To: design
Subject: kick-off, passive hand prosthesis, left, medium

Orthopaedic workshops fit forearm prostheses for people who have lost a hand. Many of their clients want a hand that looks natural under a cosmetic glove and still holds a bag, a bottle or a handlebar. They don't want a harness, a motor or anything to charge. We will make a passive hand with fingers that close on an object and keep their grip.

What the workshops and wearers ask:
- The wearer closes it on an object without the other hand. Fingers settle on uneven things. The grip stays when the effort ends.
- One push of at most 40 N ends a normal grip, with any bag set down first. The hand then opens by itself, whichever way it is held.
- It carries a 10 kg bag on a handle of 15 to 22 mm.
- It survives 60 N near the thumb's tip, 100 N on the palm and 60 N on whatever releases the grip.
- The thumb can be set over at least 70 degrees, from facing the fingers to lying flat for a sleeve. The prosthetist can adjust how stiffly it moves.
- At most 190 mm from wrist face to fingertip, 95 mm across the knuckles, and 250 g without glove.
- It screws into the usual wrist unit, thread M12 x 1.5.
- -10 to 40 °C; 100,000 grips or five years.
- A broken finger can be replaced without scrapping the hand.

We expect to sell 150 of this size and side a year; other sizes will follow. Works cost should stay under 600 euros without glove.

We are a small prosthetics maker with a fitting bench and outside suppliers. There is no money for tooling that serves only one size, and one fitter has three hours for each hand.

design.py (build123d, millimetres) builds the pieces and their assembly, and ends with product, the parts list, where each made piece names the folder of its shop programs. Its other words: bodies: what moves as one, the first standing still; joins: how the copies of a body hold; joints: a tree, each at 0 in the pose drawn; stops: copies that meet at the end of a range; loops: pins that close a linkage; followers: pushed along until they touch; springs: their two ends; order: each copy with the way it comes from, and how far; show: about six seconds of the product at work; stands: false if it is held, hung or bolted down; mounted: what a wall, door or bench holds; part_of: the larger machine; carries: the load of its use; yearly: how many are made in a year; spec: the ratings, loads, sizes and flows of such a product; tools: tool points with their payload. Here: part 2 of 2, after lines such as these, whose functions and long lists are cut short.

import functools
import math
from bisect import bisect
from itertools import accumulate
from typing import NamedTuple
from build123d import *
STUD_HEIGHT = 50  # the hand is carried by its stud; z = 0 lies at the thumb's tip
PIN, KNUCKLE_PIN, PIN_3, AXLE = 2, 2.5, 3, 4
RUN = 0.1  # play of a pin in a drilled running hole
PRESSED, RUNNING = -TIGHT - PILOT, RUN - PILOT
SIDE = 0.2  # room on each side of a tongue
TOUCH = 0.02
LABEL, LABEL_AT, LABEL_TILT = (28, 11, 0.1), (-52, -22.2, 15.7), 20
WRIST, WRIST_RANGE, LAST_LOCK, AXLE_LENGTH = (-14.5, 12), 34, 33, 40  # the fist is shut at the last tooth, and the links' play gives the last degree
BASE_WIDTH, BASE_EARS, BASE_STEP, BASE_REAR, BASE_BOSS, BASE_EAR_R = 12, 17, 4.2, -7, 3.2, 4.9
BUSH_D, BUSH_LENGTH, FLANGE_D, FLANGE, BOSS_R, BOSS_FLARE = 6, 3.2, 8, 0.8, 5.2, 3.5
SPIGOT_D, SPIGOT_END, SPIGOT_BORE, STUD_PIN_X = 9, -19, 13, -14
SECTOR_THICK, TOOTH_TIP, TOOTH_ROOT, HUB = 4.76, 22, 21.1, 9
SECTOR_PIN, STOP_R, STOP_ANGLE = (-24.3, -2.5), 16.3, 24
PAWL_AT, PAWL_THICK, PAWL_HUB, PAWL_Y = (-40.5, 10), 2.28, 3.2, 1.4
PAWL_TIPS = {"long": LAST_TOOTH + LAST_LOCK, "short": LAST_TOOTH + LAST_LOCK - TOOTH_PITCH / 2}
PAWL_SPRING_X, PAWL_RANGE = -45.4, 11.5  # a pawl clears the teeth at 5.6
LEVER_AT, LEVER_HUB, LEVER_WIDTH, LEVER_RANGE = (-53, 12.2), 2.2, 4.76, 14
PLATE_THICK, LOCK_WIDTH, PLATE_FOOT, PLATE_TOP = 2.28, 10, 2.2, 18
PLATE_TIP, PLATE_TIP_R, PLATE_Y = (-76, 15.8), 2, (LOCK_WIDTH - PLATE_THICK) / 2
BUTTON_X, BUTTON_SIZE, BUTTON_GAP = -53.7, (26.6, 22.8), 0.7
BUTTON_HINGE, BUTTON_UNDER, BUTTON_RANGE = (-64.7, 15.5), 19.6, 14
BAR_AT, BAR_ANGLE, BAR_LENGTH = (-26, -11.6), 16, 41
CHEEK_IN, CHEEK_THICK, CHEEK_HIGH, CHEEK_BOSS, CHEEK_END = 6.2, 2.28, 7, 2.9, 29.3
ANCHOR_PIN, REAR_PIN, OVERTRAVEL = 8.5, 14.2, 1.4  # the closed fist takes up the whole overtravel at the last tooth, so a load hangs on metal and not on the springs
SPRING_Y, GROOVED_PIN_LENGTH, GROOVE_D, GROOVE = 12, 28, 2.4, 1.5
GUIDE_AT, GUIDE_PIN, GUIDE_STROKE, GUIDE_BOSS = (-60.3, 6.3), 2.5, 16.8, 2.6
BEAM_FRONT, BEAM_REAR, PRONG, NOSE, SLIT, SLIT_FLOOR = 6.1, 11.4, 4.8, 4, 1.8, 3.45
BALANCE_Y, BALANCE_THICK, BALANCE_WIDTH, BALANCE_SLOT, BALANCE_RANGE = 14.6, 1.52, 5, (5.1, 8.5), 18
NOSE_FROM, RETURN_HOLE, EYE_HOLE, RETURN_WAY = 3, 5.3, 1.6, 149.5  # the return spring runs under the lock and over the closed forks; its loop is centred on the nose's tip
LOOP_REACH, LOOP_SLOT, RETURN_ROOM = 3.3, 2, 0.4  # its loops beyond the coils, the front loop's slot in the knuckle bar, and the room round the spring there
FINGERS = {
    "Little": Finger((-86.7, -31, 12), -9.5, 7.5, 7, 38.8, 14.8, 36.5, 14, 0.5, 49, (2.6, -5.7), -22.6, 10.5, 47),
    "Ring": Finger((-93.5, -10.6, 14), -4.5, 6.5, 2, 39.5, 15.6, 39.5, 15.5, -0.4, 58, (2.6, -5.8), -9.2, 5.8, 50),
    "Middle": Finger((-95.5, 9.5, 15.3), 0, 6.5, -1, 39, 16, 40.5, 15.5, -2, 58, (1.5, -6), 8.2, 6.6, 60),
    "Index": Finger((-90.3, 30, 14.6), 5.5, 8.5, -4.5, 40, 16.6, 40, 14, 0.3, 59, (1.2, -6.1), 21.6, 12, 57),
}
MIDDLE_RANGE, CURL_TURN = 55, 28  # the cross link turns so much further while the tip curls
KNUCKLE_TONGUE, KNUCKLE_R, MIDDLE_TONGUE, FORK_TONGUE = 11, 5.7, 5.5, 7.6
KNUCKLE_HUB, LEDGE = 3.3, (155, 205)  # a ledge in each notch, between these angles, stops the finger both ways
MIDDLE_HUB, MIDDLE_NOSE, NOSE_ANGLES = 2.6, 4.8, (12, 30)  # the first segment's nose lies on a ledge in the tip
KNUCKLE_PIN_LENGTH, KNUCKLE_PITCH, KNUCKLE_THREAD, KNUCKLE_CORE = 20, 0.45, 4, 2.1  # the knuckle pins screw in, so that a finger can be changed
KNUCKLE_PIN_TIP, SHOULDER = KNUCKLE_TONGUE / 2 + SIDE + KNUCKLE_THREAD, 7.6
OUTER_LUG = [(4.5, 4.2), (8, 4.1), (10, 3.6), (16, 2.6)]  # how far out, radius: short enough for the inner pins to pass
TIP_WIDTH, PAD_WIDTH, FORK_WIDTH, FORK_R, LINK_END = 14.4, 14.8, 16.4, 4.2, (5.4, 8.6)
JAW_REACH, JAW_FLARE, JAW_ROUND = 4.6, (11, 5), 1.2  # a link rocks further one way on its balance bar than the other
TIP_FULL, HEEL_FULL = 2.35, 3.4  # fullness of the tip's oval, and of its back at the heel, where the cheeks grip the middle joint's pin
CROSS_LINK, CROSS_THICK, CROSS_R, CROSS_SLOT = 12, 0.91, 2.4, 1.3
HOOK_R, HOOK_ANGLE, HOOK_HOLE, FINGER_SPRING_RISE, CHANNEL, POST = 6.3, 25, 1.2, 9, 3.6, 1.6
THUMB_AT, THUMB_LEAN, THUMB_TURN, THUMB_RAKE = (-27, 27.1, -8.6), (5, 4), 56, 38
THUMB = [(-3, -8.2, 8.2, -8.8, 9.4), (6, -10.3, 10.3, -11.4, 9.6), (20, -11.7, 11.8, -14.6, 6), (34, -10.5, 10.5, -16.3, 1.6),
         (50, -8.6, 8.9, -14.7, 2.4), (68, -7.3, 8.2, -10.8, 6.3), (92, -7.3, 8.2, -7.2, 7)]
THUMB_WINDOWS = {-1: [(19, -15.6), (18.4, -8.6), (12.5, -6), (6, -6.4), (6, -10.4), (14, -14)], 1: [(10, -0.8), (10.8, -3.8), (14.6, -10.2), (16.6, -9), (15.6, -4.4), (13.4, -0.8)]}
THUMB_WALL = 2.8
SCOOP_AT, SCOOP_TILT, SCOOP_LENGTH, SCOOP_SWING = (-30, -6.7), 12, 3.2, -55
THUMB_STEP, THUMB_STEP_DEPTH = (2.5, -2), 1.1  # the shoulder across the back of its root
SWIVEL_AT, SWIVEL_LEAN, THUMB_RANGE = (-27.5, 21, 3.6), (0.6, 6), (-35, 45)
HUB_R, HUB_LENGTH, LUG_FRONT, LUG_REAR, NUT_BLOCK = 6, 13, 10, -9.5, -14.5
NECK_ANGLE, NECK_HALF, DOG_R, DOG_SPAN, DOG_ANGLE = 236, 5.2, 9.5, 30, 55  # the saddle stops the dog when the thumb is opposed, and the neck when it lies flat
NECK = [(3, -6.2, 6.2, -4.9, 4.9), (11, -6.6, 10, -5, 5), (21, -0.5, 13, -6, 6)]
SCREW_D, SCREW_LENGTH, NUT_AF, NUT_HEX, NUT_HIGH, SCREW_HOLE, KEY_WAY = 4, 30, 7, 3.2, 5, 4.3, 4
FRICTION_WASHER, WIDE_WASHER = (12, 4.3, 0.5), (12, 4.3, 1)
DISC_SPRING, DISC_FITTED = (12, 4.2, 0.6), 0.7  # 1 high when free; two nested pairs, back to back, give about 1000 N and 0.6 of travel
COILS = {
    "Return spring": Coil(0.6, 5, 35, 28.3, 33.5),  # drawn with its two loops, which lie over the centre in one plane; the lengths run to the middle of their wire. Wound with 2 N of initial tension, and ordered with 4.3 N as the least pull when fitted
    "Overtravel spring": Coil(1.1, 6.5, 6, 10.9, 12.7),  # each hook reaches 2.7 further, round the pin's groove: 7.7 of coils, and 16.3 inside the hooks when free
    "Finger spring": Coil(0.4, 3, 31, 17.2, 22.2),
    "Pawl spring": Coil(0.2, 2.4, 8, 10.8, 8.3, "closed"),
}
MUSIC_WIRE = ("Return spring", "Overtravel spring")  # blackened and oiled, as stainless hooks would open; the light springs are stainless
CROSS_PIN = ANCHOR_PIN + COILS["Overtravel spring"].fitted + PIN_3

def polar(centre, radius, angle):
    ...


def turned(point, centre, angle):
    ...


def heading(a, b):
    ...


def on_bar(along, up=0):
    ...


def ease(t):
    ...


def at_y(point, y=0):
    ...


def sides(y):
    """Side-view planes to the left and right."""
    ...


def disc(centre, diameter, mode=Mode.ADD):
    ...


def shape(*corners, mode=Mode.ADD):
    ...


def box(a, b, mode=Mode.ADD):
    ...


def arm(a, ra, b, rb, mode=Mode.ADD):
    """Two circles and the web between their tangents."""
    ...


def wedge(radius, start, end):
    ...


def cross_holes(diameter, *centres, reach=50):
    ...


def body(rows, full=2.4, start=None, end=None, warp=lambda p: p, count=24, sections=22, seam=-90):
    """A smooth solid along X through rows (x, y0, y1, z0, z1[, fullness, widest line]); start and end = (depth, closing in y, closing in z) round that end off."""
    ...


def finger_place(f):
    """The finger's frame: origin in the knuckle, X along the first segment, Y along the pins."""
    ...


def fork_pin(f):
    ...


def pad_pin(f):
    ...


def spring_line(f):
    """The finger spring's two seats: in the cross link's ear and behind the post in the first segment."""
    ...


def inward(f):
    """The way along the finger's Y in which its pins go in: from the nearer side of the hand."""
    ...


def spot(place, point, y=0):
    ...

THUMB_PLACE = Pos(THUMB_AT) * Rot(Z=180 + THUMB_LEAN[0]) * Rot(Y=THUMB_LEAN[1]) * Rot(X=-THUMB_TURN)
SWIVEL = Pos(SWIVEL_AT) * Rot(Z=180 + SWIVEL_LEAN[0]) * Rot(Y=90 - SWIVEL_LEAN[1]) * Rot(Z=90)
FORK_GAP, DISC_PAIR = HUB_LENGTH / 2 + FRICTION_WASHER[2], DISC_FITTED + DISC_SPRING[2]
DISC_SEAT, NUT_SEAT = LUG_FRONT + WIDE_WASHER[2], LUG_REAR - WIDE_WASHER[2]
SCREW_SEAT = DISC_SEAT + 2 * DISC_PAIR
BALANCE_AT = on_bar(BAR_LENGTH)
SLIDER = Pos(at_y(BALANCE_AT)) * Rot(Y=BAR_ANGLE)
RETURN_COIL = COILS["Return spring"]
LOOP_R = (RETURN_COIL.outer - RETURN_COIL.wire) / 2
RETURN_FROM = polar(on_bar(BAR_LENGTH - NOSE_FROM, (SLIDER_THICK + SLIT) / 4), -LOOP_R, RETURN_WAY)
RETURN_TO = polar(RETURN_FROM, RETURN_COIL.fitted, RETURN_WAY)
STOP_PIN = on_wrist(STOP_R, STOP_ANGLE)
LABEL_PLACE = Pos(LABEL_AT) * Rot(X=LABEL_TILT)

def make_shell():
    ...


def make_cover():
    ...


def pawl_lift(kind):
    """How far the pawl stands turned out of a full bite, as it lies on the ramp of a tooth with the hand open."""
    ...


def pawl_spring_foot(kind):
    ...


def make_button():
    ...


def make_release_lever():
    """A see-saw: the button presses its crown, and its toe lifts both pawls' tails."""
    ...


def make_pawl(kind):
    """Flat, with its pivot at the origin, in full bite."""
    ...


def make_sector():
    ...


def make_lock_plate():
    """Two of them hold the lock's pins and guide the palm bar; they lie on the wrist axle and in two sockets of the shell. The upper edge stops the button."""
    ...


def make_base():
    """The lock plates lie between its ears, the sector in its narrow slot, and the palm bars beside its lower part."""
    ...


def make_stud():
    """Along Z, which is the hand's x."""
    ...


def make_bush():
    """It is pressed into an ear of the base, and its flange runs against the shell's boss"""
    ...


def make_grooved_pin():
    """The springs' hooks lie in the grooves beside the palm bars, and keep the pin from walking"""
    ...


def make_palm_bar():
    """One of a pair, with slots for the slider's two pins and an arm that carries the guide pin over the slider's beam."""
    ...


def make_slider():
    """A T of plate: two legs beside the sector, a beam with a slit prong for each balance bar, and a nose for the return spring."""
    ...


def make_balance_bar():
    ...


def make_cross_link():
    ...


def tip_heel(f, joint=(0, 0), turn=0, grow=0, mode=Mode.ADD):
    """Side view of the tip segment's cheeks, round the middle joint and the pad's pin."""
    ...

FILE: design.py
def make_first_segment(name):
    f = FINGERS[name]
    half, joint = f.width / 2, (f.length, 0)
    rows = [(-7, -7, 7, -5.8, 4.6, (3.6, 4), -0.5), (4, -7.2, 7.2, -4.8, 4.7, (3.2, 4), -0.8), (14, -half, half, -2.6, 4.7, (2.5, 4), -0.8),
            (f.length - 9, -half + 0.3, half - 0.3, -2.2, 4.5, (2.4, 4), -0.6), (f.length + 5.5, -half + 1.2, half - 1.2, -3.6, 3.9, (2.5, 4), -0.8)]
    with BuildPart() as part:
        add(body(rows, count=28, sections=12))
        with BuildSketch(Plane.XZ):  # the tail's two radial faces meet the shell's ledge, and the nose the tip's
            wedge(KNUCKLE_R, LEDGE[1] + f.bend + 0.2 - 360, LEDGE[0] - 0.2)
            Circle(KNUCKLE_HUB)
            shape((0, 6), (f.length + 2.3, 6), *(polar(joint, MIDDLE_NOSE, a) for a in NOSE_ANGLES[::-1]), joint, (f.length, -1.7), (f.length - 7, -1.7), (f.length - 12, -6), (0, -6))
            disc(joint, 2 * MIDDLE_HUB)
        extrude(amount=12, both=True, mode=Mode.INTERSECT)
        with BuildSketch():
            for s in (1, -1):
                x = OUTER_LUG[0][1] + 0.8 if name in ("Little", "Index") and s != inward(f) else SHOULDER
                shape((-8, s * KNUCKLE_TONGUE / 2), (x, s * KNUCKLE_TONGUE / 2), (x + 3.9, s * (half + 0.4)), (x + 3.9, s * 12), (-8, s * 12))
        extrude(amount=8, both=True, mode=Mode.SUBTRACT)
        with BuildSketch(*sides(MIDDLE_TONGUE / 2 + 5)):  # the tip's cheeks meet these shoulders when it is fully bent
            tip_heel(f, joint, grow=0.5)
            tip_heel(f, joint, MIDDLE_RANGE, TOUCH)
            box((f.length - 0.6, -8), (f.length + 8, 8))
        extrude(amount=5, both=True, mode=Mode.SUBTRACT)
        # Slot for the cross link, whose round end lines the link up with the hole; channel and post for the finger spring
        with BuildSketch(Plane.XZ):
            Circle(CROSS_R + SIDE)
            shape(polar((0, 0), CROSS_R + SIDE, 65), (8, -1), (8, -8), (-8, -8), polar((0, 0), CROSS_R + SIDE, 145))
        extrude(amount=CROSS_SLOT / 2, both=True, mode=Mode.SUBTRACT)
        end = spring_line(f)[1]
        with BuildSketch(Plane.XZ):
            top = polar(end, 1.9, 90 + FINGER_SPRING_RISE)
            shape((3.2, -8), (3.2, -1.4), polar(top, -POST, FINGER_SPRING_RISE), polar(top, 1.9, FINGER_SPRING_RISE), (end[0] + 2.4, -8))
            disc(polar(end, -POST / 2, FINGER_SPRING_RISE), POST, Mode.SUBTRACT)
        extrude(amount=CHANNEL / 2, both=True, mode=Mode.SUBTRACT)
        cross_holes(KNUCKLE_PIN + RUNNING, (0, 0))
        cross_holes(PIN + RUNNING, joint)
    return part.part


def make_tip(name):
    """Its origin is the middle joint."""
    f = FINGERS[name]
    half = TIP_WIDTH / 2
    row = lambda x, w, bent, middle, high, back=TIP_FULL: (x, f.drift * bent - w, f.drift * bent + w, middle - high / 2, middle + high / 2, (back, TIP_FULL), middle)
    rows = [row(-5, half, 0, -3.2, 14.4, HEEL_FULL), row(3, half, 0, -3.6, 14.8, HEEL_FULL), row(0.5 * f.tip, half, 0.2, -5.9, 13.9),
            row(0.73 * f.tip, half - 0.4, 0.6, -0.7 * f.drop, 14), row(f.tip, half - 1, 1, -f.drop, 8.4)]
    with BuildPart() as part:
        add(body(rows, end=(5.5, 1, 1), sections=26))
        with BuildSketch(Plane.XZ):
            tip_heel(f)
            shape((0, 6), (0, 0), f.pad_pin, polar(f.pad_pin, 3.4, -125), polar(polar(f.pad_pin, 3.4, -125), 9, -35), (20, -30), (50, -30), (50, 6))
        extrude(amount=12, both=True, mode=Mode.INTERSECT)
        with BuildSketch(Plane.XZ):
            ledge, wall = polar((0, 0), MIDDLE_NOSE + 0.3, NOSE_ANGLES[0] - 0.3), polar((0, 0), MIDDLE_NOSE + 0.3, NOSE_ANGLES[1])
            shape((-8, 6), (wall[0], 6), wall, ledge, (0, 0), (f.pad_pin[0] + 4.2, -4), (f.pad_pin[0] + 4.2, -14), (-8, -14))
            Circle(MIDDLE_HUB + 0.3)
        extrude(amount=MIDDLE_TONGUE / 2 + SIDE, both=True, mode=Mode.SUBTRACT)
        cross_holes(PIN + PRESSED, (0, 0), f.pad_pin)
    return part.part


def make_pad(name):
    """Its origin is the fork pin, and X runs to its pin in the tip."""
    f = FINGERS[name]
    length, half = math.dist(fork_pin(f), pad_pin(f)), min(PAD_WIDTH, f.width - 1) / 2
    rows = [(-5, -half, half, -3.4, 3.4, (5, 2.6), 1.4), (length / 2, -half, half, -3.9, 3, (5, 2.5), 1.2), (length + 5, -half + 0.2, half - 0.2, -4.1, 2.5, (5, 2.5), 0.8)]
    with BuildPart() as part:
        add(body(rows, count=32, sections=6, seam=90))
        with BuildSketch(Plane.XZ):
            Circle(3.6)
            disc((length, -0.7), 6.6)
            shape((0, 5), (0, -5), (length, -5), (length, 2.4), (length - 6, 2.4), (length - 14, 5))
        extrude(amount=12, both=True, mode=Mode.INTERSECT)
        with BuildSketch():
            for s in (1, -1):
                box((-8, s * FORK_TONGUE / 2), (FORK_R + 0.5, s * 12))
                shape((length - 5.2, s * MIDDLE_TONGUE / 2), (length + 8, s * MIDDLE_TONGUE / 2), (length + 8, s * 12), (length - 7, s * 12))
        extrude(amount=8, both=True, mode=Mode.SUBTRACT)
        with BuildSketch(Plane.XZ):
            shape((-6, -6), (1.6, -6), (3, 0), (5, 6), (-6, 6))
        extrude(amount=CROSS_SLOT / 2, both=True, mode=Mode.SUBTRACT)
        cross_holes(PIN + RUNNING, (0, 0), (length, 0))
    return part.part


def fork_place(f):
    """The fork pin's frame, seen from the link's other end."""
    return Pos(-at_y(BALANCE_AT, f.link_y)) * finger_place(f) * Pos(at_y(fork_pin(f)))


def make_link(name):
    """Its origin is the pin in the balance bar; it bends from the slider's plane into its finger's."""
    f = FINGERS[name]
    fork = fork_place(f)
    frame, length = Plane(fork), -fork.position.X
    (width, high), half = LINK_END, FORK_WIDTH / 2
    neck = width / 2 + (f.waist - width) / 7
    rows = [(-FORK_R, -half, half, -FORK_R, FORK_R), (5, -half, half, -FORK_R, 3.1), (length / 2, -f.waist / 2, f.waist / 2, -4.3, 2.3),
            (length - 6, -neck, neck, -4.3, 3.5), (length, -width / 2, width / 2, -high / 2, high / 2), (length + width / 2, -width / 2, width / 2, -high / 2, high / 2)]

    def bent(p):
        share = ease((p.X - 1) / (length - 4))
        x, z = turned((p.X - length, p.Z), (0, 0), -BAR_ANGLE * ease((p.X - length + 15) / 13))
        return frame.from_local_coords((-p.X, -p.Y, p.Z)) * (1 - share) + Vector(x, p.Y, z) * share
    with BuildPart() as part:
        add(body(rows, 3.2, start=(FORK_R, 0.18, 1), end=(width / 2, 1, 0.15), warp=bent, count=28, sections=30, seam=90))
        with BuildSketch(Plane(fork * Rot(X=90))):
            shape((8, 8), (-10, 8), (-4.2, 0), (-4.2, -8), (8, -8))
        extrude(amount=FORK_TONGUE / 2 + SIDE, both=True, mode=Mode.SUBTRACT)
        with BuildSketch(Plane(fork * Rot(X=90))):
            Circle((PIN + PRESSED) / 2)
        extrude(amount=12, both=True, mode=Mode.SUBTRACT)
        with BuildSketch(Plane.XZ.rotated((0, BAR_ANGLE, 0))) as jaw:  # the jaw widens both ways, so that the link can rock on the balance bar
            throat = BALANCE_THICK / 2 + SIDE
            wide, narrow = (throat + JAW_REACH * math.tan(math.radians(flare)) for flare in JAW_FLARE)
            shape((-JAW_REACH, wide), (0, throat), (JAW_REACH, narrow), (JAW_REACH, -wide), (0, -throat), (-JAW_REACH, -narrow))
            fillet(jaw.vertices().group_by(Axis.X)[0], JAW_ROUND)
        extrude(amount=8, both=True, mode=Mode.SUBTRACT)
        with BuildSketch(Plane(Rot(Y=BAR_ANGLE) * Rot(Z=90))):
            Circle((PIN + PRESSED) / 2)
        extrude(amount=6, both=True, mode=Mode.SUBTRACT)
    return part.part


def make_thumb():
    shaft, swivel = Plane(THUMB_PLACE * Rot(Y=THUMB_RAKE)), Plane(SWIVEL)
    neck = Plane(SWIVEL * Rot(Z=NECK_ANGLE) * Rot(X=90))
    with BuildPart() as part:
        add(body(THUMB, 2.3, start=(2, 0.3, 0.3), end=(11, 1, 1), warp=shaft.from_local_coords, count=28, sections=34, seam=90))
        with BuildPart(mode=Mode.SUBTRACT):
            with Locations(shaft * Pos(at_y(THUMB_STEP))):
                Box(10, 30, 15, align=(Align.MAX, Align.CENTER, Align.MAX))
            root = [(x, y0 + THUMB_STEP_DEPTH, y1 - THUMB_STEP_DEPTH, z0 + THUMB_STEP_DEPTH, z1) for x, y0, y1, z0, z1 in THUMB[:2]]
            add(body(root, 2.3, warp=shaft.from_local_coords, sections=4, seam=90), mode=Mode.SUBTRACT)
        add(body(NECK, 3, warp=neck.from_local_coords, sections=8))
        # Room for the fork's lugs and the shell's edge; then the hub with its dog
        with BuildSketch(swivel):
            Circle(HUB_R + 0.7)
            flank = polar((0, 0), NECK_HALF - 0.2, NECK_ANGLE - 90)
            edge = polar(flank, 12.5, NECK_ANGLE)
            shape(flank, edge, polar(edge, 10, NECK_ANGLE - 50), polar(flank, 8, NECK_ANGLE - 90))
        extrude(amount=25, both=True, mode=Mode.SUBTRACT)
        with BuildSketch(swivel):
            Circle(HUB_R)
            wedge(DOG_R, DOG_ANGLE - DOG_SPAN / 2, DOG_ANGLE + DOG_SPAN / 2)
            arm((0, 0), NECK_HALF, polar((0, 0), 10, NECK_ANGLE), NECK_HALF)
            Circle(SCREW_D / 2 + RUN, mode=Mode.SUBTRACT)
        extrude(amount=HUB_LENGTH / 2, both=True)
        with BuildPart(mode=Mode.SUBTRACT):  # hollow for most of its length
            hollow = [(x, y0 + THUMB_WALL, y1 - THUMB_WALL, z0 + THUMB_WALL, z1 - THUMB_WALL) for x, y0, y1, z0, z1 in THUMB[1:6]]
            add(body(hollow, 2.3, start=(8, 0.7, 0.7), end=(6, 1, 1), warp=shaft.from_local_coords, sections=18, seam=90))
        for way, corners in THUMB_WINDOWS.items():
            with BuildSketch(Plane(THUMB_PLACE * Rot(X=90)).offset(-way * 4.6)) as window:
                shape(*corners)
                fillet(window.vertices(), 1)
            extrude(amount=-way * 12, mode=Mode.SUBTRACT)
        # Scoop that clears the overtravel spring when the thumb is opposed
        with BuildSketch(Plane(SWIVEL * Rot(Z=THUMB_RANGE[0]) * SWIVEL.inverse() * Pos(at_y(SCOOP_AT, SPRING_Y)) * Rot(Y=SCOOP_TILT - 90))):
            r = COILS["Overtravel spring"].outer / 2 + 0.4
            arm((0, 0), r, (-SCOOP_LENGTH, 0), r)
            arm((0, 0), r, polar((0, 0), 10, SCOOP_SWING), r)
            box((-SCOOP_LENGTH - r, 0), (0, -10))
        extrude(amount=25, both=True, mode=Mode.SUBTRACT)
    return part.part


def make_ring(outer, bore, high):
    with BuildPart() as part:
        with BuildSketch():
            Circle(outer / 2)
            Circle(bore / 2, mode=Mode.SUBTRACT)
        extrude(amount=high)
    return part.part


def make_spring(name):
    coil = COILS[name]
    return make_return_spring() if coil is RETURN_COIL else make_ring(coil.outer, coil.outer - 2 * coil.wire, coil.fitted)


def make_return_spring():
    """A tube of coils between two open loops, whose mouths pass the post; they are drawn shut, and to the middle of their wire"""
    coil = RETURN_COIL
    with BuildPart() as part:
        with BuildSketch(Plane.XY.offset(LOOP_REACH)):
            Circle(coil.outer / 2)
            Circle(coil.outer / 2 - coil.wire, mode=Mode.SUBTRACT)
        extrude(amount=coil.fitted / 2 - LOOP_REACH)
        with Locations((0, 0, LOOP_R)):
            Torus(LOOP_R, coil.wire / 2, rotation=(90, 0, 0))
        split(bisect_by=Plane.XY)
        mirror(about=Plane.XY.offset(coil.fitted / 2))
    return part.part


def make_dowel(diameter, length):
    with BuildPart() as part:
        Cylinder(diameter / 2, length, align=(Align.CENTER, Align.CENTER, Align.MIN))
        chamfer(part.edges().filter_by(GeomType.CIRCLE), diameter / 10)
    return part.part


def make_knuckle_pin():
    """Its threaded tip is at z = 0."""
    with BuildPart() as part:
        add(make_dowel(KNUCKLE_PIN, KNUCKLE_PIN_LENGTH))
        with Locations((0, 0, KNUCKLE_PIN_LENGTH)):
            Box(0.4, 2 * KNUCKLE_PIN, 1.8, mode=Mode.SUBTRACT)
    return part.part


def make_disc_spring():
    """A cone with its inner rim on z = 0, as fitted."""
    (outer, bore, thick), rise = DISC_SPRING, DISC_FITTED - DISC_SPRING[2]
    with BuildPart() as part:
        with BuildSketch(Plane.XZ):
            shape((bore / 2, 0), (outer / 2, rise), (outer / 2, rise + thick), (bore / 2, thick))
        revolve(axis=Axis.Z)
    return part.part


def make_screw():
    with BuildPart() as part:
        Cylinder(SCREW_D / 2, SCREW_LENGTH, align=(Align.CENTER, Align.CENTER, Align.MAX))
        Cylinder(3.5, 4, align=(Align.CENTER, Align.CENTER, Align.MIN))
        with BuildSketch(Plane.XY.offset(4)):
            RegularPolygon(1.5, 6, major_radius=False)
        extrude(amount=-2.2, mode=Mode.SUBTRACT)
    return part.part


def make_nut():
    with BuildPart() as part:
        with BuildSketch():
            RegularPolygon(NUT_AF / 2, 6, major_radius=False)
        extrude(amount=NUT_HEX)
        Cylinder(NUT_AF / 2 - 0.2, NUT_HIGH, align=(Align.CENTER, Align.CENTER, Align.MIN))
        Cylinder(SCREW_D / 2, 2 * NUT_HIGH, mode=Mode.SUBTRACT)
    return part.part


def make_label():
    with BuildPart() as part:
        Box(*LABEL, align=(Align.CENTER, Align.CENTER, Align.MAX))
    return part.part


HAND = Pos(0, 0, STUD_HEIGHT)
PLACES = {name: HAND * finger_place(f) for name, f in FINGERS.items()}
STACK = HAND * SWIVEL


def across(point, width, y=0, turn=0):
    """Places a flat piece or a pin, made along Z from 0, across the hand with its middle at y."""
    return Pos(at_y(point, y + width / 2)) * Rot(X=90) * Rot(Z=turn)


def along(seat, way, y=0):
    """Places a spring, made along Z from 0, from this point of the side view in this direction."""
    return Pos(at_y(seat, y)) * Rot(Y=90 - way)


def pad_place(name):
    f = FINGERS[name]
    return PLACES[name] * Pos(at_y(fork_pin(f))) * Rot(Y=-heading(fork_pin(f), pad_pin(f)))


def tip_place(name):
    return PLACES[name] * Pos(FINGERS[name].length, 0, 0)


def link_place(name):
    return HAND * Pos(at_y(BALANCE_AT, FINGERS[name].link_y))


if __name__ == "__main__":
    bush, grooved_pin, balance_bar, cross_link = make_bush(), make_grooved_pin(), make_balance_bar(), make_cross_link()
    lock_plate, palm_bar, knuckle_pin = make_lock_plate(), make_palm_bar(), make_knuckle_pin()
    coils = {name: make_spring(name) for name in COILS}
    pin_2x6, pin_2x8, pin_2x10, pin_2x14, pin_2x16 = (make_dowel(PIN, length) for length in (6, 8, LOCK_WIDTH, 14, 16))
    pin_3x10, pin_3x12 = make_dowel(PIN_3, LOCK_WIDTH), make_dowel(PIN_3, BASE_WIDTH)
    friction_washer, wide_washer, disc_spring = make_ring(*FRICTION_WASHER), make_ring(*WIDE_WASHER), make_disc_spring()
    assembly = Compound(children=[
        HAND * make_shell(),  # Back shell-1
        HAND * make_cover(),  # Palm cover-1
        HAND * make_button(),  # Button-1
        HAND * LABEL_PLACE * make_label(),  # Label-1
        HAND * make_base(),  # Wrist base-1
        HAND * Rot(Y=90) * make_stud(),  # Wrist stud-1
        HAND * across((0, 0), SECTOR_THICK) * make_sector(),  # Ratchet sector-1
        HAND * across(WRIST, AXLE_LENGTH) * make_dowel(AXLE, AXLE_LENGTH),  # Wrist axle-1
        *[HAND * Pos(at_y(WRIST, s * (BASE_EARS / 2 + FLANGE))) * Rot(X=s * 90) * bush for s in (-1, 1)],  # Wrist bush
        *[HAND * across(p, BASE_WIDTH) * pin_3x12 for p in ((STUD_PIN_X, 0), SECTOR_PIN)],  # Pin 3x12
        *[HAND * across((0, 0), PLATE_THICK, y) * lock_plate for y in (-PLATE_Y, PLATE_Y)],  # Lock plate
        *[HAND * across(p, LOCK_WIDTH) * pin_3x10 for p in (PAWL_AT, STOP_PIN)],  # Pin 3x10
        HAND * across(PAWL_AT, PAWL_THICK, -PAWL_Y, -pawl_lift("long")) * make_pawl("long"),  # Long pawl-1
        HAND * across(PAWL_AT, PAWL_THICK, PAWL_Y, -pawl_lift("short")) * make_pawl("short"),  # Short pawl-1
        HAND * across(PAWL_AT, 0.5) * make_ring(7, 3.2, 0.5),  # Pawl washer-1
        *[HAND * Pos(PAWL_SPRING_X, y, pawl_spring_foot(kind)) * coils["Pawl spring"] for kind, y in (("long", -PAWL_Y), ("short", PAWL_Y))],  # Pawl spring
        HAND * across((0, 0), LEVER_WIDTH) * make_release_lever(),  # Release lever-1
        *[HAND * across(p, LOCK_WIDTH) * pin_2x10 for p in (LEVER_AT, BUTTON_HINGE)],  # Pin 2x10
        *[HAND * across((0, 0), CHEEK_THICK, s * (CHEEK_IN + CHEEK_THICK / 2)) * palm_bar for s in (-1, 1)],  # Palm bar
        HAND * across(BAR_AT, 18) * make_dowel(PIN_3, 18),  # Pivot pin-1
        HAND * SLIDER * make_slider(),  # Slider-1
        HAND * across(on_bar(REAR_PIN), 16) * make_dowel(GUIDE_PIN, 16),  # Slider pin-1
        *[HAND * across(on_bar(d), 0) * grooved_pin for d in (ANCHOR_PIN, CROSS_PIN)],  # Grooved pin
        *[HAND * along(on_bar(ANCHOR_PIN + PIN_3 / 2), 180 - BAR_ANGLE, y) * coils["Overtravel spring"] for y in (-SPRING_Y, SPRING_Y)],  # Overtravel spring
        HAND * across(GUIDE_AT, 18) * make_dowel(GUIDE_PIN, 18),  # Guide pin-1
        HAND * along(RETURN_FROM, RETURN_WAY) * coils["Return spring"],  # Return spring-1
        *[HAND * SLIDER * Pos(0, y, -BALANCE_THICK / 2) * balance_bar for y in (-BALANCE_Y, BALANCE_Y)],  # Balance bar
        *[HAND * SLIDER * Pos(0, y, -3) * pin_2x6 for y in (-BALANCE_Y, BALANCE_Y)],  # Pin 2x6
        *[HAND * SLIDER * Pos(0, f.link_y, -4) * pin_2x8 for f in FINGERS.values()],  # Pin 2x8
        PLACES["Little"] * make_first_segment("Little"),  # Little first segment-1

        PLACES["Ring"] * make_first_segment("Ring"),  # Ring first segment-1
        PLACES["Middle"] * make_first_segment("Middle"),  # Middle first segment-1
        PLACES["Index"] * make_first_segment("Index"),  # Index first segment-1
        tip_place("Little") * make_tip("Little"),  # Little tip-1
        tip_place("Ring") * make_tip("Ring"),  # Ring tip-1
        tip_place("Middle") * make_tip("Middle"),  # Middle tip-1
        tip_place("Index") * make_tip("Index"),  # Index tip-1
        pad_place("Little") * make_pad("Little"),  # Little pad bar-1
        pad_place("Ring") * make_pad("Ring"),  # Ring pad bar-1
        pad_place("Middle") * make_pad("Middle"),  # Middle pad bar-1
        pad_place("Index") * make_pad("Index"),  # Index pad bar-1
        link_place("Little") * make_link("Little"),  # Little forked link-1
        link_place("Ring") * make_link("Ring"),  # Ring forked link-1
        link_place("Middle") * make_link("Middle"),  # Middle forked link-1
        link_place("Index") * make_link("Index"),  # Index forked link-1
        *[PLACES[n] * across((0, 0), CROSS_THICK, 0, -f.fork_angle) * cross_link for n, f in FINGERS.items()],  # Cross link
        *[PLACES[n] * along(spring_line(f)[0], FINGER_SPRING_RISE) * coils["Finger spring"] for n, f in FINGERS.items()],  # Finger spring
        *[PLACES[n] * across(p, 14) * pin_2x14 for n, f in FINGERS.items() for p in ((f.length, 0), pad_pin(f))],  # Pin 2x14
        *[PLACES[n] * across(fork_pin(f), 16) * pin_2x16 for n, f in FINGERS.items()],  # Pin 2x16
        *[PLACES[n] * Rot(X=90 * inward(f)) * Pos(0, 0, -KNUCKLE_PIN_TIP) * knuckle_pin for n, f in FINGERS.items()],  # Knuckle pin
        HAND * make_thumb(),  # Thumb-1
        *[STACK * Pos(0, 0, z) * friction_washer for z in (-FORK_GAP, HUB_LENGTH / 2)],  # Friction washer
        *[STACK * Pos(0, 0, z) * wide_washer for z in (NUT_SEAT, LUG_FRONT)],  # Thumb washer
        *[STACK * Pos(0, 0, DISC_SEAT + DISC_PAIR + z) * Rot(X=turn) * disc_spring for z, turn in ((-DISC_SPRING[2], 180), (0, 180), (0, 0), (DISC_SPRING[2], 0))],  # Disc spring
        STACK * Pos(0, 0, SCREW_SEAT) * make_screw(),  # Thumb screw-1
        STACK * Pos(0, 0, NUT_SEAT) * Rot(X=180) * Rot(Z=30) * make_nut(),  # Thumb nut-1
    ])


def world(point, y=0, place=HAND):
    return list(spot(place, point, y))


def way(place, direction):
    return list((place * Pos(direction)).position - place.position)


def grip(wrist, curls=(0, 0, 0, 0), balance=(0, 0), overtravel=0):
    """A pose of the linkage: the wrist's tilt, and what the thing in the hand makes of it."""
    return {"wrist": wrist, "overtravel": overtravel, "outer balance": balance[0], "inner balance": balance[1], **{f"{name.lower()} middle joint": curl for name, curl in zip(FINGERS, curls)}}


def made(name, material, finish):
    return {name: {"folder": name.lower().replace(" ", "_"), "material": material, "finish": finish}}


GREY, WHITE, BLUE, STEEL, ACROSS = "#a8aab0 plastic", "#eeeeec plastic", "#6fabcb plastic", "stainless steel", [0, 1, 0]
DOWELS = {"Pin 3x12": "3 x 12", "Pin 3x10": "3 x 10", "Pin 2x10": "2 x 10", "Pivot pin": "3 x 18", "Guide pin": "2.5 x 18", "Slider pin": "2.5 x 16"}
# Pins in nylon, and the wrist axle too, hold by a knurl, which goes in last and is drawn plain
KNURLED = {"Pin 2x6": "2 x 6", "Pin 2x8": "2 x 8", "Pin 2x14": "2 x 14", "Pin 2x16": "2 x 16"}
KNUCKLE_PINS = {name: f"Knuckle pin-{k}" for k, name in enumerate(FINGERS, 1)}
THUMB_STACK = ["Thumb washer-2", *(f"Disc spring-{k}" for k in (1, 2, 3, 4)), "Thumb screw-1"]
LOCK_DOWELS, PALM_BAR_DOWELS = ["Pin 3x10-1", "Pin 3x10-2", "Pin 2x10-1", "Pin 2x10-2"], ["Pivot pin-1", "Grooved pin-1", "Guide pin-1"]
ALUMINIUM = ("aluminium 6061-T6", "anodised aluminium")

pieces = {
    **made("Back shell", "PA12", GREY), **made("Palm cover", "PA12", BLUE), **made("Button", "PA12", GREY), **made("Thumb", "PA12", GREY),
    **made("Wrist base", *ALUMINIUM), **made("Lock plate", *ALUMINIUM), **made("Palm bar", *ALUMINIUM), **made("Slider", *ALUMINIUM),
    **made("Release lever", "stainless steel 420", STEEL), **made("Wrist stud", "stainless steel 303", STEEL), **made("Grooved pin", "stainless steel 420", STEEL),
    **made("Wrist bush", "phosphor bronze", "bronze"), **made("Ratchet sector", "stainless steel 420", STEEL), **made("Long pawl", "stainless steel 420", STEEL),
    **made("Short pawl", "stainless steel 420", STEEL), **made("Balance bar", "stainless spring steel 301", STEEL),
    **made("Cross link", "stainless spring steel 301", STEEL),  # hard strip on hardened pins, greased at assembly
    **{name: {"bought": f"hardened and ground dowel pin ISO 8734 {size}, C1 stainless", "material": "stainless steel 420", "finish": STEEL} for name, size in DOWELS.items()},
    **{name: {"bought": f"hardened knurled pin {size}, straight knurl at one end", "material": "stainless steel 420", "finish": STEEL} for name, size in KNURLED.items()},
    "Wrist axle": {"bought": f"hardened and ground knurled pin {AXLE} m6 x {AXLE_LENGTH}, straight knurl 8 long at one end", "material": "stainless steel 420", "finish": STEEL},
    "Knuckle pin": {"bought": f"slotted shank screw M{KNUCKLE_PIN} x {KNUCKLE_PIN_LENGTH}, form ISO 2342, hardened, nickel plated", "material": "alloy steel 42CrMo4", "finish": "nickel steel",
                    "threads": [{"male": True, "d": KNUCKLE_PIN, "pitch": -KNUCKLE_PITCH, "from": [0, 0, 0], "to": [0, 0, KNUCKLE_THREAD]}]},
    "Thumb screw": {"bought": "ISO4762 M4x30", "finish": STEEL}, "Thumb nut": {"bought": "ISO10511 M4", "finish": STEEL}, "Pawl washer": {"bought": "ISO7089 M3", "finish": STEEL},
    "Thumb washer": {"bought": "large washer ISO 7093 M4, 12 x 4.3 x 1", "material": "stainless steel 304", "finish": STEEL},
    "Friction washer": {"bought": "phenolic friction washer 12 x 4.3 x 0.5", "material": "phenolic laminate", "finish": "dark grey plastic", "grams": 0.07},
    "Disc spring": {"bought": "disc spring 12 x 4.2 x 0.6, 1.0 free height", "material": "stainless spring steel 301", "finish": STEEL, "grams": 0.47},
    "Label": {"bought": "self-adhesive label 28 x 11", "material": "PET", "finish": "white plastic", "grams": 0.04},
}
for name in COILS:
    pieces |= made(name, "spring steel", "blackened steel") if name in MUSIC_WIRE else made(name, "stainless steel 304", STEEL)

bodies = {
    "base": ["Wrist stud-1", "Wrist base-1", "Ratchet sector-1", "Wrist bush-1", "Wrist bush-2", "Pin 3x12-1", "Pin 3x12-2"],
    "shell": ["Back shell-1", "Palm cover-1", "Label-1", "Wrist axle-1", "Lock plate-1", "Lock plate-2", *LOCK_DOWELS, "Pawl washer-1",
              "Friction washer-1", "Friction washer-2", "Thumb nut-1", "Thumb washer-1", *THUMB_STACK, *KNUCKLE_PINS.values(), "Return spring-1"],
    "button": ["Button-1", "Pawl spring-1", "Pawl spring-2"], "release lever": ["Release lever-1"], "long pawl": ["Long pawl-1"], "short pawl": ["Short pawl-1"],
    "palm bar": ["Palm bar-1", "Palm bar-2", *PALM_BAR_DOWELS, "Overtravel spring-1", "Overtravel spring-2"], "slider": ["Slider-1", "Grooved pin-2", "Slider pin-1", "Pin 2x6-1", "Pin 2x6-2"],
    "outer balance": ["Balance bar-1"], "inner balance": ["Balance bar-2"], "thumb": ["Thumb-1"],
}
joins = [[a, b, "press"] for b, copies in {
    "Wrist base-1": ["Wrist bush-1", "Wrist bush-2", "Pin 3x12-1", "Pin 3x12-2"], "Back shell-1": ["Wrist axle-1"],
    "Lock plate-1": LOCK_DOWELS, "Lock plate-2": LOCK_DOWELS, "Palm bar-1": PALM_BAR_DOWELS, "Palm bar-2": PALM_BAR_DOWELS,
    "Slider-1": ["Grooved pin-2", "Slider pin-1", "Pin 2x6-1", "Pin 2x6-2"]}.items() for a in copies]
joins += [["Palm cover-1", "Back shell-1", "snap"], ["Label-1", "Back shell-1", "glue"]]
# With nothing in the hand, springs keep the slider on its stop, and the fingertips on theirs until the knuckles stop; the free balance bars are taken as level
AT_REST = {joint: 0 for joint in grip(0) if joint != "wrist"}
closed_to = lambda wrist, moving: {joint: value for joint, value in grip(wrist).items() if joint != moving}
joints = [
    {"name": "wrist", "type": "hinge", "on": "base", "moves": "shell", "at": world(WRIST), "axis": ACROSS, "range": [0, WRIST_RANGE], "after": AT_REST,
     "holds_by": ["Long pawl-1", "Ratchet sector-1"]},
    {"name": "palm bar", "type": "hinge", "on": "base", "moves": "palm bar", "at": world(BAR_AT), "axis": ACROSS},
    {"name": "overtravel", "type": "slide", "on": "palm bar", "moves": "slider", "at": world(on_bar(CROSS_PIN)), "axis": way(SLIDER, (-1, 0, 0)),
     "range": [0, OVERTRAVEL], "after": closed_to(WRIST_RANGE / 2, "overtravel")},
    *[{"name": name, "type": "hinge", "on": "slider", "moves": name, "at": world(BALANCE_AT, y), "axis": way(SLIDER, (0, 0, 1)), "range": [-BALANCE_RANGE, BALANCE_RANGE],
       "after": closed_to(12, name), "holds_by": "load"} for name, y in (("outer balance", -BALANCE_Y), ("inner balance", BALANCE_Y))],
    {"name": "thumb", "type": "hinge", "on": "shell", "moves": "thumb", "at": list(STACK.position), "axis": way(STACK, (0, 0, -1)),
     "range": list(THUMB_RANGE), "holds_by": ["Friction washer-2", "Thumb-1"]},
    {"name": "button", "type": "hinge", "on": "shell", "moves": "button", "at": world(BUTTON_HINGE), "axis": ACROSS, "range": [0, BUTTON_RANGE]},
    {"name": "release lever", "type": "hinge", "on": "shell", "moves": "release lever", "at": world(LEVER_AT), "axis": ACROSS, "range": [-LEVER_RANGE, 0]},
    *[{"name": f"{kind} pawl", "type": "hinge", "on": "shell", "moves": f"{kind} pawl", "at": world(PAWL_AT), "axis": ACROSS, "range": [-pawl_lift(kind), PAWL_RANGE - pawl_lift(kind)]} for kind in PAWL_TIPS],
]
stops = [
    *[{"joint": "wrist", "at": at, "between": ["Pin 3x10-2", "Ratchet sector-1"]} for at in (0, WRIST_RANGE)],
    *[{"joint": "overtravel", "at": at, "between": ["Grooved pin-2", "Palm bar-1"]} for at in (0, OVERTRAVEL)],
    *[{"joint": "thumb", "at": at, "between": ["Thumb-1", "Back shell-1"]} for at in THUMB_RANGE],
    {"joint": "button", "at": 0, "between": ["Button-1", "Back shell-1"]}, {"joint": "button", "at": BUTTON_RANGE, "between": ["Button-1", "Lock plate-1"]},
]
loops = [{"between": ["shell", "palm bar"], "type": "slot", "at": world(GUIDE_AT), "axis": ACROSS, "along": [1, 0, 0]}]
springs = [
    {"copy": "Return spring-1", "from": ["slider", world(RETURN_FROM)], "to": ["shell", world(RETURN_TO)]},
    *[{"copy": f"Overtravel spring-{k}", "from": ["palm bar", world(on_bar(ANCHOR_PIN + PIN_3 / 2), y)], "to": ["slider", world(on_bar(CROSS_PIN - PIN_3 / 2), y)]}
      for k, y in ((1, -SPRING_Y), (2, SPRING_Y))],
    *[{"copy": f"Pawl spring-{k}", "from": [f"{kind} pawl", world((PAWL_SPRING_X, pawl_spring_foot(kind)), y)],
       "to": ["button", world((PAWL_SPRING_X, pawl_spring_foot(kind) + COILS["Pawl spring"].fitted), y)]} for k, kind, y in ((1, "long", -PAWL_Y), (2, "short", PAWL_Y))],
]
finger_steps = {}
for k, (name, f) in enumerate(FINGERS.items(), 1):
    n, place = name.lower(), PLACES[name]
    first, tip, pad, link = (f"{name} {piece}" for piece in ("first segment", "tip", "pad bar", "forked link"))
    tip_pins, axis = [f"Pin 2x14-{2 * k - 1}", f"Pin 2x14-{2 * k}"], way(place, (0, 1, 0))
    pieces |= {**made(first, "PA12", GREY), **made(tip, "PA12", GREY), **made(pad, "PA12", GREY), **made(link, "PA12", WHITE)}
    bodies |= {f"{n} first": [f"{first}-1", f"Finger spring-{k}"], f"{n} tip": [f"{tip}-1", *tip_pins], f"{n} pad": [f"{pad}-1"],
               f"{n} cross": [f"Cross link-{k}"], f"{n} link": [f"{link}-1", f"Pin 2x16-{k}", f"Pin 2x8-{k}"]}
    joins += [[pin, f"{piece}-1", "press"] for piece, pins in ((tip, tip_pins), (link, [f"Pin 2x16-{k}", f"Pin 2x8-{k}"])) for pin in pins]
    hinge = lambda joint, on, moves, at, **more: {"name": f"{n} {joint}", "type": "hinge", "on": on, "moves": f"{n} {moves}", "at": world(at, 0, place), "axis": axis, **more}
    joints += [hinge("knuckle", "shell", "first", (0, 0)), hinge("middle joint", f"{n} first", "tip", (f.length, 0), range=[0, MIDDLE_RANGE], after=closed_to(WRIST_RANGE / 2, f"{n} middle joint"), holds_by="load"),
               hinge("pad pin", f"{n} tip", "pad", pad_pin(f)), hinge("cross link", "shell", "cross", (0, 0)), hinge("fork", f"{n} cross", "link", fork_pin(f))]
    stops += [{"joint": f"{n} middle joint", "at": at, "between": [f"{tip}-1", f"{first}-1"]} for at in (0, MIDDLE_RANGE)]
    loops += [{"between": [f"{n} pad", f"{n} link"], "at": world(fork_pin(f), 0, place), "axis": axis},
              {"between": ["outer balance" if f.link_y < 0 else "inner balance", f"{n} link"], "type": "slot", "at": world(BALANCE_AT, f.link_y), "axis": way(SLIDER, (0, 0, 1)), "along": ACROSS}]
    springs.append({"copy": f"Finger spring-{k}", "from": [f"{n} cross", world(spring_line(f)[0], 0, place)], "to": [f"{n} first", world(spring_line(f)[1], 0, place)]})
    ahead, down = way(place, (1, 0, 0)), way(place, (0, 0, -1))
    out = way(place, (0, -inward(f), 0))
    sideways = lambda pin: {"put": [pin], "from": out, "travel": 22}
    finger_steps[name] = [
        {"put": [f"{link}-1"], "path": [way(SLIDER, (-7, 0, 0)), [0, 0, -30]]}, {"put": [f"Pin 2x8-{k}"], "from": way(SLIDER, (0, 0, -1)), "travel": 15},
        {"group": f"{n} finger", "steps": [{"put": [f"{first}-1"]}, {"put": [f"{tip}-1"], "from": ahead, "travel": 15}, sideways(tip_pins[0])]},
        {"put": [f"@{n} finger"], "from": ahead, "travel": 30}, {"put": [f"Cross link-{k}"], "from": way(place, at_y(polar((0, 0), 1, -f.fork_angle))), "travel": 20}, {"put": [KNUCKLE_PINS[name]], "from": out, "travel": 45},
        {"put": [f"Finger spring-{k}"], "from": down, "travel": 15}, {"put": [f"{pad}-1"], "from": down, "travel": 15}, sideways(tip_pins[1]), sideways(f"Pin 2x16-{k}"),
    ]

FROM_SIDE, FROM_FAR_SIDE, FROM_PALM = ({"from": direction, "travel": 50} for direction in ([0, -1, 0], [0, 1, 0], [0, 0, -1]))
ALONG_SWIVEL, BELOW_SWIVEL = way(STACK, (0, 0, 1)), way(STACK, (0, -1, 0))
# Lock, wrist and palm bar are built and tried on the bench, on a slave pin that the axle later pushes out
order = [
    {"put": ["Back shell-1"]}, {"put": ["Label-1"], **FROM_PALM},
    {"put": ["Friction washer-1", "Friction washer-2"], "from": BELOW_SWIVEL, "travel": 30},
    {"put": ["Thumb-1"], "from": way(STACK, (*polar((0, 0), 1, NECK_ANGLE + 15), 0)), "travel": 30},
    *[{"put": [copy], "from": BELOW_SWIVEL, "travel": 30} for copy in ("Thumb washer-1", "Thumb nut-1")],
    *[{"put": [copy], "path": [[3 * v for v in ALONG_SWIVEL], [0, -20, -40]]} for copy in THUMB_STACK[:-1]],
    {"put": ["Thumb screw-1"], "path": [[(SCREW_LENGTH + 1) * v for v in ALONG_SWIVEL], [0, 0, -40]]},
    {"group": "works", "steps": [
        {"group": "lock", "steps": [
            {"put": ["Lock plate-2"]}, {"put": LOCK_DOWELS, **FROM_SIDE},
            *[{"put": [copy], **FROM_SIDE} for copy in ("Ratchet sector-1", "Release lever-1", "Button-1")],
            *[{"put": [f"Pawl spring-{k}"], "path": [[0, 0, -1.3], [0, -30, 0]]} for k in (2, 1)],
            *[{"put": [copy], **FROM_SIDE} for copy in ("Short pawl-1", "Pawl washer-1", "Long pawl-1", "Lock plate-1")]]},
        {"put": ["@lock"]},
        {"group": "wrist", "steps": [
            {"put": ["Wrist base-1"]}, {"put": ["Wrist bush-1"], **FROM_SIDE}, {"put": ["Wrist bush-2"], **FROM_FAR_SIDE},
            {"put": ["Wrist stud-1"], "from": [1, 0, 0], "travel": 20}, {"put": ["Pin 3x12-1"], **FROM_SIDE}]},
        {"put": ["@wrist"], "from": [1, 0, 0], "travel": 30}, {"put": ["Pin 3x12-2"], **FROM_SIDE},
        {"group": "slider", "steps": [
            {"put": ["Slider-1"]}, {"put": ["Grooved pin-2", "Slider pin-1"], **FROM_SIDE},
            {"put": ["Balance bar-1", "Balance bar-2"], "from": way(SLIDER, (-1, 0, 0)), "travel": 15}, {"put": ["Pin 2x6-1", "Pin 2x6-2"], "from": way(SLIDER, (0, 0, -1)), "travel": 15}]},
        {"group": "palm bar", "steps": [{"put": ["Palm bar-2"]}, {"put": PALM_BAR_DOWELS, **FROM_SIDE}]},
        {"put": ["@palm bar"], **FROM_FAR_SIDE}, {"put": ["@slider"], **FROM_SIDE}, {"put": ["Palm bar-1"], **FROM_SIDE},
        {"put": ["Overtravel spring-1", "Overtravel spring-2"], **FROM_PALM}]},
    {"put": ["@works"], "turn": {"at": world(PLATE_TIP), "axis": ACROSS, "angle": 15}, "path": [[4.5, 0, 0], [0, 0, -45]]},
    {"put": ["Wrist axle-1"], **FROM_SIDE}, {"put": ["Return spring-1"], **FROM_PALM},
    *[step for name in ("Middle", "Ring", "Index", "Little") for step in finger_steps[name]],
    {"put": ["Palm cover-1"], **FROM_PALM},
]
LET_GO = [{"move": {"button": BUTTON_RANGE}, "seconds": 0.3}, {"move": grip(0), "seconds": 0.8}]
show = [
    {"move": {"thumb": THUMB_RANGE[0], **grip(0)}, "seconds": 0.6}, {"move": grip(19), "seconds": 0.6}, {"move": grip(23.5, (18, 13, 0, 3)), "seconds": 0.2},
    {"move": grip(28.5, (36, 35, MIDDLE_RANGE, 3), (0, 14.7), 0.7), "seconds": 0.4}, *LET_GO,
    {"move": {"button": 0, "thumb": 30}, "seconds": 0.6}, {"move": grip(15, balance=(10, -10)), "seconds": 0.6}, {"move": grip(19), "seconds": 0.2},
    {"move": grip(LAST_LOCK, [MIDDLE_RANGE] * 4, (1, 3.7), OVERTRAVEL), "seconds": 0.8}, *LET_GO, {"move": {"button": 0, "thumb": 0}, "seconds": 0.4},
]
PAYLOAD, THUMB_PUSH, PALM_PUSH, BUTTON_PUSH = 10, 60, 100, 60  # kg and N; the pushes give three times the torque that closes the hand
HOOK, HOOK_PULL = [f"{name} pad bar-1" for name in FINGERS], 780  # N in the four links together, with the rated bag on the curled tips

product = {
    "name": "Passive adjustable hand prosthesis, left, medium",
    "yearly": 150,
    "pieces": pieces, "bodies": bodies, "joins": joins, "joints": joints, "stops": stops, "loops": loops, "springs": springs, "order": order,
    "followers": [{"joint": "release lever", "between": ["Release lever-1", "Button-1"], "toward": 1},
                  *[{"joint": f"{kind} pawl", "between": [f"{kind.title()} pawl-1", "Ratchet sector-1", "Release lever-1"], "toward": -1} for kind in PAWL_TIPS]],
    "show": show,
    "tools": [{"on": "Middle pad bar-1", "at": world((FINGERS["Middle"].length / 2, -12), 0, PLACES["Middle"]), "payload_kg": PAYLOAD}],
    "carries": [{"on": HOOK, "newtons": 9.81 * PAYLOAD, "way": [-1, 0, 0]}],  # a bag hangs in the hooked fingers of the hanging arm, and pulls the slider with HOOK_PULL; stated on the open hand
    "stands": False, "mounted": ["Wrist stud-1"], "part_of": "forearm prosthesis with a wrist unit",
    "spec": {"size": [188, None, None], "grams": 200, "mates": [["Wrist stud-1", "M12x1.5"]],
             "loads": [{"on": "Slider-1", "newtons": HOOK_PULL, "way": way(SLIDER, (-1, 0, 0)), "at": world(on_bar(BAR_LENGTH - BEAM_FRONT))},
                       {"on": "Thumb-1", "newtons": THUMB_PUSH, "way": [-0.5, 0, 0.87], "at": world((THUMB[-1][0] - 10, 0), 0, HAND * THUMB_PLACE * Rot(Y=THUMB_RAKE))},
                       {"on": "Palm cover-1", "newtons": PALM_PUSH, "way": [0, 0, 1], "at": world((-50, -13))},
                       {"on": "Button-1", "newtons": BUTTON_PUSH, "way": [0, 0, -1], "at": world((BUTTON_X + 6, 22))}]},
}
